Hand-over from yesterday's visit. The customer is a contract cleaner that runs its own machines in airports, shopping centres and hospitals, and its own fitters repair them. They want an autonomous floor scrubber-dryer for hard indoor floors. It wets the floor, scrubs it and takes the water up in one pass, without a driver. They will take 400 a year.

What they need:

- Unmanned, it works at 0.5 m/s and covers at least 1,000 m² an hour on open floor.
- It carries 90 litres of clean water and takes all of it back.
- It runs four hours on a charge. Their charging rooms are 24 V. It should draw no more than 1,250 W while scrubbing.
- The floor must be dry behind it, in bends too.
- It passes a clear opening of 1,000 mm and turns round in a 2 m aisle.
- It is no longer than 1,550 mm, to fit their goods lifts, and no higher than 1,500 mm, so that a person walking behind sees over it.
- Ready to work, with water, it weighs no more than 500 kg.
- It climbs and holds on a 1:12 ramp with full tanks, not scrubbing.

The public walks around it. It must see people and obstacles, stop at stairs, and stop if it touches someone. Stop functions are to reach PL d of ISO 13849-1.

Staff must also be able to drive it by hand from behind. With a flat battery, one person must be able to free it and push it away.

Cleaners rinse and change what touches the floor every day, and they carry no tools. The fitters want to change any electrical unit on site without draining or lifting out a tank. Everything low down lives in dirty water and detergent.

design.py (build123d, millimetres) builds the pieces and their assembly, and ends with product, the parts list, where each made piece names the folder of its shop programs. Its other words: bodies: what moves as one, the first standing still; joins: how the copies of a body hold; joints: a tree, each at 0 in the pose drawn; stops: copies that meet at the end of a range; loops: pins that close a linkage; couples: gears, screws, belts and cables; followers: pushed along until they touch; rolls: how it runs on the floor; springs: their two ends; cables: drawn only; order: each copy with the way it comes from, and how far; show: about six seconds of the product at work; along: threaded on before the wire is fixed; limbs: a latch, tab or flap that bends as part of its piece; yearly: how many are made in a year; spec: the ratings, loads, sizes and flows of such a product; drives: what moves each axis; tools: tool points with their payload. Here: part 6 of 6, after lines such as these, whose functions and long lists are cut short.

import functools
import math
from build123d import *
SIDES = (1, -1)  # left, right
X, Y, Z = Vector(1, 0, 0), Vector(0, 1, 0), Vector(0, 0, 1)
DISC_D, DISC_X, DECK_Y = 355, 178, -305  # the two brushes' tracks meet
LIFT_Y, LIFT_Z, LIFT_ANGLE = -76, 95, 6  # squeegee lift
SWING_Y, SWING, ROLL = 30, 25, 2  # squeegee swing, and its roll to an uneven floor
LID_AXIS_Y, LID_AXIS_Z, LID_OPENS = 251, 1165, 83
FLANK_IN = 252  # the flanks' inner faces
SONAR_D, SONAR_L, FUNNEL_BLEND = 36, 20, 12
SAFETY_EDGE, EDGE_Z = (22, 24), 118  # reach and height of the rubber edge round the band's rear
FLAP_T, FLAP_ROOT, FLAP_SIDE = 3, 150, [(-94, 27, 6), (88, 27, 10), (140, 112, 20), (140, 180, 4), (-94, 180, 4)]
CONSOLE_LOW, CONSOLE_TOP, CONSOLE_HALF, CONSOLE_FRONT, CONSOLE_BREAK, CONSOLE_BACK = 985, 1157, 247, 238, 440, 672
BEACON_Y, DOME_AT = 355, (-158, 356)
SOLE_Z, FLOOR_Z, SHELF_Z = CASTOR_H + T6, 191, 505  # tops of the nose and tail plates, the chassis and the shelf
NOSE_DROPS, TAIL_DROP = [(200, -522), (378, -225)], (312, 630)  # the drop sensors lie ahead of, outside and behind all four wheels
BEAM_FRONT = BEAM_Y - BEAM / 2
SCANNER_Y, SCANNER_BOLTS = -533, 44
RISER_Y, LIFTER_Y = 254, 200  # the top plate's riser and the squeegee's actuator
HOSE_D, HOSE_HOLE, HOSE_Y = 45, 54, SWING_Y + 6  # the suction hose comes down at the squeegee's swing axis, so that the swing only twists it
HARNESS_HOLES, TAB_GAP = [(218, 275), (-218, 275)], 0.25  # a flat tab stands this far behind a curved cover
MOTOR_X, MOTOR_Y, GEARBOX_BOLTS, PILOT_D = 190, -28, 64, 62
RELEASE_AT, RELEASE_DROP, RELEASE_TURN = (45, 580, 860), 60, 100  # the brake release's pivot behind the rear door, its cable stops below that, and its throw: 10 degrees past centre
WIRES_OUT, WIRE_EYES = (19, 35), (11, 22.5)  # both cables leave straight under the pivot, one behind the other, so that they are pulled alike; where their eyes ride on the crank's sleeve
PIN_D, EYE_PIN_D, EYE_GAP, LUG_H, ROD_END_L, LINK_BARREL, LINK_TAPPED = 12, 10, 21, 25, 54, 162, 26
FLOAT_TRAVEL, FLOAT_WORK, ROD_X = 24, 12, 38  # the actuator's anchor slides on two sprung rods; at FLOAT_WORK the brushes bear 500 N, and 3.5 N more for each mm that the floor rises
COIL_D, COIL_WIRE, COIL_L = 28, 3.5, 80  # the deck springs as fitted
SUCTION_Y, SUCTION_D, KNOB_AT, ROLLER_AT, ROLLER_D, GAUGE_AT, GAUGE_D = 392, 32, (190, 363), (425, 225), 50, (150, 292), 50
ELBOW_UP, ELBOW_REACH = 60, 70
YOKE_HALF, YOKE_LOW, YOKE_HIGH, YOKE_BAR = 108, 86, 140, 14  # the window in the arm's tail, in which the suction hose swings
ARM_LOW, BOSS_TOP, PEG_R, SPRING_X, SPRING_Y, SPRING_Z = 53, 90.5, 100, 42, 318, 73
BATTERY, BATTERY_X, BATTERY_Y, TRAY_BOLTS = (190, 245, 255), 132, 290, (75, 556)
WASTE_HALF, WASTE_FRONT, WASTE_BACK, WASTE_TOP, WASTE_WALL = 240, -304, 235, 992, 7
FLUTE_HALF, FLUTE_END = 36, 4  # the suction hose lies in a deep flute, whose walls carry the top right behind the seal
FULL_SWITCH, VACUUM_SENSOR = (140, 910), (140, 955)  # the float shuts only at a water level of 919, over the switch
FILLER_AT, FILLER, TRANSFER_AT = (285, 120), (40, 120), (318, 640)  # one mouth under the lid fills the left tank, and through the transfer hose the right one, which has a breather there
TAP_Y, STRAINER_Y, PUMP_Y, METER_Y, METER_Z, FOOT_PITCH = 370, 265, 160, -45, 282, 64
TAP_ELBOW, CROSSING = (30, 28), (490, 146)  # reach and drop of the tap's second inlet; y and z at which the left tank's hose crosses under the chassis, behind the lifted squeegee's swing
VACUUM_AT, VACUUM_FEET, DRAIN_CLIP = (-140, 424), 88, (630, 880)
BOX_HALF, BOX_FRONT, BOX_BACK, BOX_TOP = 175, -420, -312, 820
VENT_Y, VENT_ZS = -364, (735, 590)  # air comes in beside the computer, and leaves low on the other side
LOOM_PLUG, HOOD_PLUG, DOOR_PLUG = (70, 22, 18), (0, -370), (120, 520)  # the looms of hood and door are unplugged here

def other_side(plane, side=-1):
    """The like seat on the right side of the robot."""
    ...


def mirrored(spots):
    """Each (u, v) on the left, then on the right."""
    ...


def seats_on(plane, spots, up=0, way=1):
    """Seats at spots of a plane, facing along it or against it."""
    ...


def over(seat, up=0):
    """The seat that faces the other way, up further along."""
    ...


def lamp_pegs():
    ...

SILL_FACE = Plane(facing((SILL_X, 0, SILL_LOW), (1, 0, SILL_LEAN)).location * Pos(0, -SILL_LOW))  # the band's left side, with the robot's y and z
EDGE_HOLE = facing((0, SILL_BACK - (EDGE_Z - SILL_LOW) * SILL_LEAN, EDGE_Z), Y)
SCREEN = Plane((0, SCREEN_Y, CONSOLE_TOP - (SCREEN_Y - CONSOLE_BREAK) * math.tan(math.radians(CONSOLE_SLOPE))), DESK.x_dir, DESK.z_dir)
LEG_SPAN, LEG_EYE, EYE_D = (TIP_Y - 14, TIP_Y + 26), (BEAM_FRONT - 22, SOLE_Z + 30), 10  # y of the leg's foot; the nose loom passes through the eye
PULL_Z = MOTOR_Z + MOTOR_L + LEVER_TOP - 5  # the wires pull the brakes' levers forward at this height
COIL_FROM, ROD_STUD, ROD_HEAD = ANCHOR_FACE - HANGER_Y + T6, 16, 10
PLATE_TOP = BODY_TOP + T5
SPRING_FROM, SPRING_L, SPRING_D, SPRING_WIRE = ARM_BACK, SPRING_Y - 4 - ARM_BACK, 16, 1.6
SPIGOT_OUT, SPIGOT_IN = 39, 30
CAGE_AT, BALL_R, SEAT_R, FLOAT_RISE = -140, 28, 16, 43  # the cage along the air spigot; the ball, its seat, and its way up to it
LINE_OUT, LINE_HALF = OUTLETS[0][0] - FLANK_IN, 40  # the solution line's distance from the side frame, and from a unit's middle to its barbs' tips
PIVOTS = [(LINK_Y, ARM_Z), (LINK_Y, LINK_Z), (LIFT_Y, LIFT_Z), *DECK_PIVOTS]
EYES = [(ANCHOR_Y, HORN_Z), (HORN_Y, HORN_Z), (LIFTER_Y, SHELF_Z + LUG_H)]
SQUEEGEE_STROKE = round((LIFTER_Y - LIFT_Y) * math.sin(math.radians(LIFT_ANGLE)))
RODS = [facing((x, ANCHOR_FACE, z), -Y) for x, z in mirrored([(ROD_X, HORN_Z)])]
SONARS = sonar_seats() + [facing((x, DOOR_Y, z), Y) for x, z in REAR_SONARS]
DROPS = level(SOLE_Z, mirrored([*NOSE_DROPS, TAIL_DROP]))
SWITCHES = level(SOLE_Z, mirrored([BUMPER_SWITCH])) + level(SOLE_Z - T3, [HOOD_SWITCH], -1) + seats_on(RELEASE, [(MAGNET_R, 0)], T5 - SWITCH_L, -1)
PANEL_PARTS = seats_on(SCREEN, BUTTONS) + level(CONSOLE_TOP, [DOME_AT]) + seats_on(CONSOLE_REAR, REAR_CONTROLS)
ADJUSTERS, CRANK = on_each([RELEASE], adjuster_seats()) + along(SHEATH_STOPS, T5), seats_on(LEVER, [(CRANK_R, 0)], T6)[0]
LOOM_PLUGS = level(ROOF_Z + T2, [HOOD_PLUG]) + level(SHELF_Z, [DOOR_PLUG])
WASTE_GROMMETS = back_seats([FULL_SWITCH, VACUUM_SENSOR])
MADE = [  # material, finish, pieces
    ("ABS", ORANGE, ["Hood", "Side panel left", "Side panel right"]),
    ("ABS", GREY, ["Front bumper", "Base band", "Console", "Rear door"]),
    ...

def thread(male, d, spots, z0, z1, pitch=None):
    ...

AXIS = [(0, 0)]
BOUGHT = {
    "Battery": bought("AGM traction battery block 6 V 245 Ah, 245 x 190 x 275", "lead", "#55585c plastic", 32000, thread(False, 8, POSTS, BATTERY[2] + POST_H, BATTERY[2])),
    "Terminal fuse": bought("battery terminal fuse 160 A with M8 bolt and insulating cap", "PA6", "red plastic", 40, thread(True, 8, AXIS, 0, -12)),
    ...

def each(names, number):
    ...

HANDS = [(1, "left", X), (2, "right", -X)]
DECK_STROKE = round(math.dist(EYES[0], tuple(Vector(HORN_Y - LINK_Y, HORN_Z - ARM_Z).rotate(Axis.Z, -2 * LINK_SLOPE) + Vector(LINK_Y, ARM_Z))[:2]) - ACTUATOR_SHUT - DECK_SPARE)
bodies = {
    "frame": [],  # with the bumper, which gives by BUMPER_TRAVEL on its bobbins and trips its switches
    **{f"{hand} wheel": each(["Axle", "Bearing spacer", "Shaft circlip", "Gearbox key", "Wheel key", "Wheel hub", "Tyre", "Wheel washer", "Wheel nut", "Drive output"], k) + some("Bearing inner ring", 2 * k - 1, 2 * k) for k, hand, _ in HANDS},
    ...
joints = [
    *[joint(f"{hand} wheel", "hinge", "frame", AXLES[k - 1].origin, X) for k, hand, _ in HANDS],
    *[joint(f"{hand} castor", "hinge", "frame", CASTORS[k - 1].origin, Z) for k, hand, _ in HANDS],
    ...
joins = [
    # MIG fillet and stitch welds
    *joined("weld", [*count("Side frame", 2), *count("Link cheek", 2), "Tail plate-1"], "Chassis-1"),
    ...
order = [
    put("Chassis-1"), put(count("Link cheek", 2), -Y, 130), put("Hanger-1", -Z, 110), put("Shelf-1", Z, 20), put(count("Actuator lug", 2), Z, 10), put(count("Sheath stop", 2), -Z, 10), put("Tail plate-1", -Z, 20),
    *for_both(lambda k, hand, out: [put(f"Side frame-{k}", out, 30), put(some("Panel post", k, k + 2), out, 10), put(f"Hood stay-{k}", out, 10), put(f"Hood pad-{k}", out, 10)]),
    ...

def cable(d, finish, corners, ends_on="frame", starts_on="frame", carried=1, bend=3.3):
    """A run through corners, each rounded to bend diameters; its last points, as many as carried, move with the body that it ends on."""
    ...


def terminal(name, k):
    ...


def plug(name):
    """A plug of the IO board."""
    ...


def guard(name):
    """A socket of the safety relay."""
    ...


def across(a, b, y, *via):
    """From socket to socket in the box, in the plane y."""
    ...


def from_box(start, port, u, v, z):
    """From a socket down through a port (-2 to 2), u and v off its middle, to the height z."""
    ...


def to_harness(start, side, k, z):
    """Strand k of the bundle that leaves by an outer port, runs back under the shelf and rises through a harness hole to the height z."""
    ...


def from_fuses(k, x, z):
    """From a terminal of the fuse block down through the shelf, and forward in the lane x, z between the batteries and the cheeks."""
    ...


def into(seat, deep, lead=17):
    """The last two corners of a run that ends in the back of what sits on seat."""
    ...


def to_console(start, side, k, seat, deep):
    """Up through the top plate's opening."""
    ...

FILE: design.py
def daisy(a, b, *via):
    """From the back of one sonar to the next."""
    return cable(3, "grey", [*into(SONARS[a - 1], SONAR_L)[::-1], *via, *into(SONARS[b - 1], SONAR_L)])


def hop(a, b, *via):
    """From the top of one sensor on the nose plate to the next, under the scan fan."""
    return cable(3, "grey", [a, *[(x, y, SOLE_Z + 30) for x, y in ((a.X, a.Y), *via, (b.X, b.Y))], b])


LANE_Z, NOSE_Y, LOW_Y = 484, BOX_FRONT - 16, BEAM_FRONT - 12  # cables run under the shelf at this height, up and down the nose in this plane, and ahead of the nose beam in this one
GUARD_SOCKETS = ["stop button", "tail guards", "hood switch", "nose guards", "scanner", "start button", "drive stick", "traction", "supply", "contactor"]
DROP_TOPS, SWITCH_TOPS = [seat.origin + 11 * Z for seat in DROPS], [seat.origin + 8 * seat.z_dir for seat in SWITCHES]
PLUG_ENDS = [[seat.from_local_coords((side * LOOM_PLUG[0] / 2, 0, 10)) for side in SIDES] for seat in LOOM_PLUGS]
LAMP_ENDS = [into(seat, 12) for seat in lamp_pegs()[::2]]

# Rails: battery, two packs of 2 x 6 V in series, 24 V 245 Ah, 40 A on average (950 W, so that 4 hours take two thirds of it), 52 A on rough floors, 100 A at full load and 156 A for seconds; its leads are 35 mm2. Each pack has a 160 A fuse on its plus post and a 175 A connector, so that it slides out on its tray.
# Fuse block, behind the rear door: 150 A to the 200 A contactor, 30 A from the charger, 7.5 A to the DC converter, which gives the logic 12 V 8 A; 5 V 0.1 A is made on the IO board. The frame carries no current.
# Each controller has its own 25 mm2 plus from the contactor and minus from the fuse block's bar.
# Traction controller: both drive motors (24 V, 16 A, peak 30), their brakes (0.5 A) and encoders. Cleaning controller: both brush motors (20 A, peak 35), vacuum motor (21 A), both actuators (2.5 A), pump, valve and the charger's pilot.
# Computer: scanner, screen, antenna, and by CAN both controllers and the IO board. IO board: sonars, level switches, flow meter, vacuum sensor, lamps, beacon, the drive stick's axes, the box's fan and the safety relay's supply.
# At the IO board the 5 V leads (drive stick, vacuum sensor) end in JST ZH plugs; supply, safety relay and CAN in XH plugs of 2, 4 and 3 ways; the other leads, all 12 V, in PH plugs
# The full switch, or a vacuum under 2 or over 12 kPa (lid open, float shut, hose blocked), ends the dosing and stops the vacuum motor.
# The fan moves about 25 m3/h through both filters, which carries the box's 85 W off at 10 K of rise. The key switch turns the converter on, and with it all logic.
# Stop circuit: every stop device has two channels into the safety relay, each with its own test pulses, so that a broken wire, a short or a stuck contact stops the robot. None passes through the IO board, which only reads the relay's state and can ask for a stop.
# Inputs: the stop button in series with the release lever's switch, so that nothing runs while the brakes are lifted; hood switch; scanner field; the nose's bumper switches and drop sensors; the tail's safety edge and drop sensors; the drive stick's hold-to-run contacts.
# One output holds the contactor, the other the traction controller's enable; without either the wheels stop and the brakes close. The start button resets the relay through the contactor's mirror contact, so a welded contactor bars the next start.
# The relay watches both encoders, and stops the robot if it reverses faster than it creeps. Hand driving mutes only the scanner's field; off a tripped bumper or drop sensor, the stick gives only creep speed, away from that end.
# With the release lever thrown up past centre, both brakes are lifted and the robot is pushed by its handlebar.
# Hoses end at the tips of their barbs: each is pushed over its barb and has a hose clip
# The lift wire is looped through the ram's eye and the arm's; it only pulls, so that the squeegee floats on the floor
cables = [
    cable(HOSE_D, "black", [(0, FLUTE_END + SPIGOT_OUT, 955), (0, 192, 955), (0, 192, 742), (0, HOSE_Y, 586), (0, HOSE_Y, PLATE_TOP + ELBOW_UP), (0, SUCTION_Y - ELBOW_REACH, PLATE_TOP + ELBOW_UP)], "squeegee", carried=2),  # suction hose
    cable(HOSE_D, "black", [(-140, WASTE_BACK + SPIGOT_OUT, 955), (*VACUUM_AT, 955), (*VACUUM_AT, 760)]),  # air hose
    cable(HOSE_D, "grey", [(140, WASTE_BACK + SPIGOT_OUT, 526), (140, 315, 526), (208, 435, 545), (210, 630, 545), (215, 630, 852)]),  # drain hose
    cable(HOSE_D, "grey", [(side * (FLANK_IN - SPIGOT_OUT), *TRANSFER_AT) for side in SIDES]),  # transfer hose
    cable(12, "clear", [(-290, 478, 218), (-290, TAP_Y + LINE_HALF, 218)]),  # right tank to tap
    cable(12, "clear", [(290, 478, 218), (290, 400, 218), (354, 400, 168), (354, *CROSSING), (-290, *CROSSING), *[(-290, TAP_Y + TAP_ELBOW[0] + lead, 218 - TAP_ELBOW[1]) for lead in (14, 0)]]),  # left tank to tap
    cable(12, "clear", [(345, 478, 218), (345, 330, 218), (305, 118, 340), (372, 118, 338)]),  # left tank to sight hose
    *[cable(12, "clear", [(-290, rear - LINE_HALF, 218), (-290, front + LINE_HALF, 218)]) for rear, front in ((TAP_Y, STRAINER_Y), (STRAINER_Y, PUMP_Y))],  # tap to strainer to pump
    cable(12, "clear", [(-290, PUMP_Y - LINE_HALF, 218), (-290, 95, 218), (-290, 45, METER_Z), (-290, METER_Y + LINE_HALF, METER_Z)]),  # pump to flow meter
    cable(12, "clear", [(-290, METER_Y - LINE_HALF, METER_Z), (-290, -200, METER_Z), (-190, -205, 250), (-32, -215, 250), (-32, -215, 123)], "deck"),  # flow meter to valve
    *[cable(12, "clear", [(side * 62, -215, 93), (side * 112, -215, 93)], "deck", "deck") for side in SIDES],  # valve to nozzles
    {"d": 3, "finish": "stainless steel", "through": [[body, [0, LIFTER_Y, z], [0, 0, -1]] for body, z in (("squeegee ram", 301), ("squeegee pivot", YOKE_HIGH + 2 * YOKE_BAR), ("squeegee arm", YOKE_HIGH + YOKE_BAR))]},  # squeegee lift wire
    *[cable(5, "black", [*into(over(seat), 14, lead)[::-1], (seat.origin.X + side * 9, 340, 745), (side * 232, HARNESS_HOLES[0][1], 745), (side * 232, HARNESS_HOLES[0][1], 470), (side * 232, -205, 470), (side * MOTOR_X, -205, PULL_Z), end.offset(14).origin], bend=6)
      for side, lead, seat, end in zip(SIDES, (32, 40), ADJUSTERS, ADJUSTERS[2:])],  # Bowden cables; each sheath ends in an adjuster at the release and in one at its brake
    *[{"d": 1.5, "finish": "stainless steel", "through": [["frame", list(seat.offset(-12).origin), [0, 0, 1]], ["brake release", list(CRANK.offset(up).origin), list(Z.rotate(Axis.Y, -RELEASE_TURN / 2))]]}
      for seat, up in zip(ADJUSTERS, WIRE_EYES)],  # their wires, whose eyes ride on the crank's sleeve
    *[{"d": 1.5, "finish": "stainless steel", "through": [["frame", [end.origin.X, y, PULL_Z], [0, 1, 0]] for y in (end.offset(-12).origin.Y, MOTOR_Y - 43)]} for end in ADJUSTERS[2:]],  # and whose other ends are hooked to the brakes' levers
    # batteries
    *[run for x in (BATTERY_X, -BATTERY_X) for run in (
        cable(12, "red", [(x - 54, 262, 460), (x - 20, 262, 464), (x + 20, 320, 464), (x + 54, 320, 460)]),  # link in the pack
        cable(12, "red", [(x - 53, 512, 472), (x - 13, 555, 472), (x - 13, 555, 420)]),  # fused plus to its connector
        cable(12, "black", [(x + 66, 83, 460), (x + 84, 125, 460), (x + 84, 480, 468), (x + 13, 555, 472), (x + 13, 555, 420)]))],  # minus to its connector
    cable(12, "red", [(145, 554, 290), (145, 554, 225), (-145, 554, 225), (-145, 554, 290)]),  # link between the packs' connectors
    *[cable(12, colour, [(side * 119, 554, 290), (side * 119, 554, 248), (side * 39, 554, 248), (side * 39, 554, 582), terminal("Fuse block", k) + 44 * Z, terminal("Fuse block", k)]) for side, colour, k in ((1, "red", 5), (-1, "black", 0))],
    cable(8, "black", [*into(PANEL_PARTS[4], 34, 32)[::-1], (10, 472, 1020), terminal("Fuse block", 3)]),  # charger, both poles and pilot
    # power
    cable(12, "red", from_fuses(4, 36, LANE_Z - 5) + from_box(terminal("Contactor", 2), 0, 0, -12, LANE_Z - 5)[::-1]),
    cable(10, "black", from_fuses(1, -47, LANE_Z) + from_box(terminal("Traction controller", 4), -1, -6, -8, LANE_Z)[::-1]),
    cable(10, "black", from_fuses(2, -34, LANE_Z - 5) + from_box(terminal("Cleaning controller", 0), -1, 7, -8, LANE_Z - 5)[::-1]),
    cable(10, "red", across(terminal("Contactor", 0), terminal("Traction controller", 10), -404)),
    cable(10, "red", across(terminal("Contactor", 3), terminal("Cleaning controller", 6), -404)),
    cable(5, "red", from_fuses(3, 48, LANE_Z) + from_box(terminal("DC converter", 0), 1, 0, 10, LANE_Z)[::-1]),  # logic supply, both poles
    cable(3, "yellow", from_fuses(3, 54, LANE_Z) + from_box(terminal("Cleaning controller", 8), 1, 7, 10, LANE_Z)[::-1]),  # charger's pilot core
    cable(4, "red", across(terminal("DC converter", 1), terminal("Computer", 5), -374)),
    cable(4, "red", across(terminal("DC converter", 3), plug("supply"), -366)),
    cable(3, "red", [plug("fan"), plug("fan") - 50 * Y, (-150, VENT_Y - 8, VENT_ZS[0]), (-BOX_HALF, VENT_Y - 8, VENT_ZS[0])]),  # fan
    # motors
    cable(8, "black", [*from_box(terminal("Traction controller", 3), 1, 6, -12, 466), (119, -365, 466), (119, MOTOR_Y, 466), (119, MOTOR_Y, 330), (148, MOTOR_Y, 330)]),  # left drive motor
    cable(8, "black", [*from_box(terminal("Traction controller", 1), -2, 11, -9, 466), (-119, MOTOR_Y, 466), (-119, MOTOR_Y, 330), (-148, MOTOR_Y, 330)]),  # right drive motor
    *[run for side, k in ((1, 2), (-1, 0)) for run in (
        cable(5, "grey", [*from_box(terminal("Traction controller", k), 2 * side, -5 * side, 14, 460), (side * MOTOR_X, MOTOR_Y, 460), (side * MOTOR_X, MOTOR_Y, 409)]),  # encoder and brake
        cable(3, "grey", [(side * MOTOR_X, -4, 398), (side * MOTOR_X, 25, 398), (side * MOTOR_X, 25, 370), (side * MOTOR_X, 10, 370)]))],  # on to the brake
    *[cable(9, "black", [*from_box(terminal("Cleaning controller", k), port, 0, -14, 440), (side * DISC_X, DECK_Y - 110, 400), (side * DISC_X, DECK_Y - 110, 270), (side * DISC_X, DECK_Y - 55, 270)], "deck", carried=3)
      for side, port, k in ((1, 2, 4), (-1, -2, 1))],  # brush motors
    cable(8, "black", [*to_harness(terminal("Cleaning controller", 5), -1, 1, 600), (-218, VACUUM_AT[1], 600), (-187, VACUUM_AT[1], 600)]),  # vacuum motor
    cable(5, "black", [*from_box(terminal("Cleaning controller", 2), 0, 8, 8, 385), (60, -350, 385), (60, -254, 395), (23, -254, 395)], "deck actuator"),  # deck actuator
    cable(5, "black", [*from_box(terminal("Cleaning controller", 3), 1, -7, 0, LANE_Z + 8), (60, 95, LANE_Z + 8), (0, 95, LANE_Z), (0, 135, LANE_Z)]),  # squeegee actuator
    cable(4, "black", [*from_box(terminal("Cleaning controller", 10), -2, 14, 4, 450), (-235, -130, 450), (-235, 100, 385), (-290, 100, 385), (-290, 100, 325), (-290, PUMP_Y - 22, 325)]),  # pump
    cable(4, "black", [*from_box(terminal("Cleaning controller", 7), 0, 0, 14, 350), (20, -345, 320), (20, -255, 320), (20, -255, 105)], "deck"),  # solution valve
    # stop circuit and buses
    cable(4, "yellow", across(guard("contactor"), terminal("Contactor", 1), -372)),  # coil and mirror contact
    cable(4, "yellow", across(plug("safety relay"), guard("supply"), -364)),  # supply, state and stop request
    cable(4, "yellow", across(guard("traction"), terminal("Traction controller", 8), -372)),  # enable and encoder signals
    cable(3, "green", across(plug("CAN"), terminal("Computer", 11), -370)),
    cable(3, "green", across(terminal("Computer", 1), terminal("Traction controller", 7), -370)),
    cable(3, "green", across(terminal("Traction controller", 9), terminal("Cleaning controller", 9), -376, (-80, 650), (100, 650))),
    # console
    cable(5, "yellow", to_console(guard("stop button"), -1, 4, PANEL_PARTS[0], 34)),  # stop button, two channels
    cable(5, "yellow", [*into(PANEL_PARTS[0], 34, 30)[::-1], (60, 520, 1010), (SWITCHES[3].origin.X, 520, 940), *into(over(SWITCHES[3]), 8, 50)]),  # on to the release lever's switch
    cable(6, "grey", to_console(terminal("Computer", 7), -1, 3, SCREEN, 24)),
    cable(3, "black", to_console(terminal("Computer", 6), -1, 5, PANEL_PARTS[3], 34)),  # antenna
    cable(3, "yellow", to_console(terminal("DC converter", 2), 1, 7, PANEL_PARTS[1], 34)),  # key switch
    cable(3, "grey", to_console(guard("start button"), 1, 3, PANEL_PARTS[2], 34)),  # start button
    cable(4, "grey", to_console(plug("drive stick"), 1, 4, PANEL_PARTS[5], 34)),  # drive stick's axes
    cable(3, "yellow", to_console(guard("drive stick"), 1, 5, PANEL_PARTS[5], 34)),  # its hold-to-run contacts
    cable(3, "grey", to_console(plug("beacon"), 1, 0, Plane((0, BEACON_Y, CONSOLE_TOP)), 0)),  # beacon
    cable(3, "grey", [*to_harness(plug("full switch"), 1, 2, FULL_SWITCH[1]), *into(over(WASTE_GROMMETS[0]), 12.5, 20)]),  # full switch
    cable(3, "grey", [*to_harness(plug("vacuum sensor"), 1, 1, VACUUM_SENSOR[1]), *into(over(WASTE_GROMMETS[1]), 12.5, 20)]),  # vacuum sensor
    # nose
    *[cable(d, colour, [*from_box(start, 0, u, v, 465), (u, NOSE_Y, 465), (u, LOW_Y, 260), (u, LOW_Y, 198), (u, SCANNER_Y + 30, 198)]) for d, colour, start, u, v in ((5, "grey", terminal("Computer", 3), -9, 2), (3, "yellow", guard("scanner"), -3, 2))],  # scanner and its two field outputs
    cable(3, "yellow", [*from_box(guard("hood switch"), -1, -10, 8, 465), (-80, NOSE_Y, 465), (-80, LOW_Y, 260), (-80, LOW_Y, 170), (-80, -569, 170), (-80, -569, 148), (-80, -547, 149), (-66, -549, 151)]),  # hood switch
    cable(4, "yellow", [*from_box(guard("nose guards"), -1, 0, 12, 450), (-145, NOSE_Y, 430), (-145, LOW_Y, 260), (-145, LOW_Y, SOLE_Z + 30), SWITCH_TOPS[1] + 22 * Z, SWITCH_TOPS[1]]),  # nose loom: bumper switches and drop sensors
    hop(*SWITCH_TOPS[:2], *mirrored([(60, LEG_EYE[0])])), *[run for k, side in enumerate(SIDES) for run in (hop(SWITCH_TOPS[k], DROP_TOPS[k]), hop(DROP_TOPS[k], DROP_TOPS[k + 2], (side * 272, LOW_Y - 4)))],
    # hood loom: it lies wholly in front of the frame, and comes away with the hood
    cable(5, "grey", [*from_box(plug("hood loom"), 0, 11, -2, 478), (70, NOSE_Y, 478), (70, NOSE_Y, PLUG_ENDS[0][0].Z + 2), PLUG_ENDS[0][0] + 35 * X, PLUG_ENDS[0][0]]),
    cable(3, "grey", [PLUG_ENDS[0][1], PLUG_ENDS[0][1] - 60 * X, *into(SONARS[4], SONAR_L)]), daisy(5, 4, (0, -405, 865)),
    *[run for k, side in enumerate(SIDES) for run in (
        daisy(4 + k, 10 + k, (side * 264, -340, 770)), daisy(10 + k, 8 + k), daisy(8 + k, 6 + k), daisy(6 + k, 2 + k, (side * 250, -400, 580)),
        cable(3, "grey", [*into(SONARS[1 + k], SONAR_L)[::-1], *LAMP_ENDS[k]]), cable(3, "grey", [*LAMP_ENDS[k][::-1], *into(SONARS[11 + k], SONAR_L)]))],
    daisy(3, 1, (-202, -416, 640), (-186, -438, 665), (0, -438, 665)),
    # tail loom: flow meter and empty switch from the IO board; drop sensors and safety edge from the safety relay
    cable(4, "yellow", [*from_box(guard("tail guards"), -2, -12, -8, 445), (-222, -130, 445), (-222, -95, 384), (-235, METER_Y - 8, 384), (-346, METER_Y - 8, 384), (-346, METER_Y - 8, METER_Z), (-346, 485, METER_Z),
                        (-340, 485, 171), (-340, TAIL_DROP[1], 171), (-TAIL_DROP[0] - 4, TAIL_DROP[1], 171)]),
    cable(3, "grey", [*from_box(plug("tail loom"), -2, 10, 10, 455), (-228, -130, 455), (-228, -95, 378), (-235, METER_Y, 378), (-335, METER_Y, 378), (-335, METER_Y, METER_Z), (-312, METER_Y, METER_Z)]),
    cable(3, "grey", [(-312, METER_Y, METER_Z), (-340, METER_Y, METER_Z), (-340, 485, METER_Z), (-333, 485, 171), (-333, TAIL_DROP[1], 171), (-TAIL_DROP[0] - 4, TAIL_DROP[1], 171)]),
    cable(3, "grey", [(4 - TAIL_DROP[0], TAIL_DROP[1], 171), *[(side * 288, y, 171) for side, y in ((-1, TAIL_DROP[1]), (-1, 584), (1, 584), (1, TAIL_DROP[1]))], (TAIL_DROP[0] - 4, TAIL_DROP[1], 171)]),
    cable(3, "yellow", [EDGE_HOLE.origin, (0, 600, EDGE_Z), (0, 600, 176), (-TAIL_DROP[0], 600, 176), (-TAIL_DROP[0], TAIL_DROP[1] - 4, 171)]),  # safety edge
    cable(3, "grey", [(TAIL_DROP[0] + 4, TAIL_DROP[1], 171), (335, TAIL_DROP[1], 171), (320, 470, 171), (320, 470, 265), (320, 490, 265)]),
    # door loom: rear sonars
    cable(3, "grey", [*to_harness(plug("rear sonars"), 1, 6, 600), (175, DOOR_PLUG[1], 600), PLUG_ENDS[1][0] + 20 * X, PLUG_ENDS[1][0]]),

    cable(3, "grey", [PLUG_ENDS[1][1], PLUG_ENDS[1][1] - 30 * X, (20, 537, 515), (20, 535, 490), *into(SONARS[14], SONAR_L)]),
    *[daisy(15, 15 - side, (side * -100, 535, 492)) for side in SIDES],
]

pieces = {name: {"folder": name.lower().replace(" ", "_"), "material": material, "finish": finish} for material, finish, names in MADE for name in names}
pieces["Link barrel"]["threads"] = [tapped for way in SIDES for tapped in thread(False, 12, AXIS, way * LINK_BARREL / 2, way * (LINK_BARREL / 2 - LINK_TAPPED))]
pieces["Spring rod"]["threads"] = thread(True, 8, AXIS, -3, -ROD_STUD)

product = {
    "name": "Autonomous floor scrubber-dryer",
    "yearly": 400,
    "pieces": {**pieces, **BOUGHT},
    "bodies": bodies,
    "joins": joins,
    "joints": joints,
    "stops": [{"joint": "lid", "at": 0, "between": ["Lid-1", "Recovery tank-1"]}, {"joint": "lid", "at": LID_OPENS, "between": ["Lid-1", "Lid stop-1"]},
              *[{"joint": "squeegee swing", "at": way * SWING, "between": ["Bobbin-8", "Squeegee arm-1"]} for way in SIDES],
              *[{"joint": "squeegee roll", "at": -out.X * ROLL, "between": ["Squeegee arm-1", f"Link spacer-{4 + k}"]} for k, _, out in HANDS],
              *[{"joint": "brake release", "at": end, "between": ["Release lever-1", f"Stop screw-{k}"]} for k, end in enumerate((0, RELEASE_TURN), 1)],
              {"joint": "deck float", "at": 0, "between": ["Anchor plate-1", "Rod bush-1"]}, {"joint": "deck float", "at": FLOAT_TRAVEL, "between": ["Spring rod-1", "Hanger-1"]},
              *[{"joint": "float", "at": end, "between": ["Float ball-1", "Float cage-1"]} for end in (0, FLOAT_RISE)]],
    "loops": [{"between": ["deck ram", "lift arms"], "at": [0, *EYES[1]], "axis": [1, 0, 0]}, {"between": ["angle link", "deck"], "at": [0, *PIVOTS[4]], "axis": [1, 0, 0]}],
    "couples": [{"follows": "squeegee arm", "drive": "squeegee lift", "ratio": LIFT_ANGLE / SQUEEGEE_STROKE, "cable": True}],
    "springs": [*[{"copy": f"Centring spring-{k}", "from": ["squeegee arm", [out.X * SPRING_X, SPRING_FROM, SPRING_Z]], "to": ["squeegee", [out.X * SPRING_X, SPRING_FROM + SPRING_L, SPRING_Z]]} for k, _, out in HANDS],
                *[{"copy": f"Deck spring-{k}", "from": ["frame", list(seat.offset(COIL_FROM).origin)], "to": ["deck anchor", list(seat.offset(COIL_FROM + COIL_L).origin)]} for k, seat in enumerate(RODS, 1)]],
    "limbs": [{"name": f"{hand} flap", "of": f"Side flap-{k}", "box": [[-100, 20, -1], [150, FLAP_ROOT, FLAP_T + 1]], "at": list(other_side(seats_on(SILL_FACE, [(0, FLAP_ROOT)], FLAP_T / 2)[0], out.X).origin), "axis": [0, -out.X, 0], "range": [0, 55]} for k, hand, out in HANDS],
    "followers": [{"joint": f"{hand} flap", "between": [f"{hand} flap", f"End roller-{k}", f"End housing-{k}"], "toward": -1} for k, hand, _ in HANDS],
    "rolls": {"along": [0, -1, 0], "wheels": [[f"{hand} {wheel}", f"{tyre}-{k}"] for wheel, tyre in (("wheel", "Tyre"), ("castor wheel", "Castor wheel")) for k, hand, _ in HANDS]},
    "drives": [*[{"joint": f"{hand} wheel", "by": [f"Drive gearbox {hand}-1", f"Drive output-{k}"], "rated": 35, "peak": 60, "speed": 426, "brake": True} for k, hand, _ in HANDS],
               *[{"joint": f"{hand} brush", "by": each(["Brush gearmotor", "Brush shaft"], k), "rated": 14, "peak": 24, "speed": 1320} for k, hand, _ in HANDS],
               *[{"joint": name, "by": each(["Actuator case", "Actuator rod"], k), "rated": 2200, "peak": 2200, "speed": 7, "brake": True} for k, name in ((1, "deck lift"), (2, "squeegee lift"))]],
    # the payload is the water: 85 litres to the filler's lip start in these two tanks, and end in the recovery tank, which takes as much to its full switch
    "tools": [{"on": f"Solution tank {hand}-1", "at": [out.X * 315, 250, 720], "payload_kg": 45} for _, hand, out in HANDS],
    "cables": cables,
    "order": order,
    "show": [{"move": {"deck lift": DECK_STROKE, "deck float": 0, "squeegee lift": SQUEEGEE_STROKE, "lid": 70}, "seconds": 1.2}, {"light": True, "seconds": 0.3}, {"move": {"deck lift": 0, "deck float": 0, "squeegee lift": 0, "lid": 0}, "seconds": 1.2},
             {"move": {"deck lift": -FLOAT_WORK, "deck float": FLOAT_WORK}, "seconds": 0.5},
             {"move": {"roll": 600, "left brush": 1080, "right brush": 1080, "squeegee swing": 15}, "seconds": 1.6, "steady": True},
             {"move": {"roll": 1200, "left brush": 2160, "right brush": 2160, "squeegee swing": -15}, "seconds": 1.6, "steady": True}],
    "spec": {"grams": 300000, "size": [1380, 900, 1330], "volts": 24, "watts": 1250, "run_hours": 4},
}
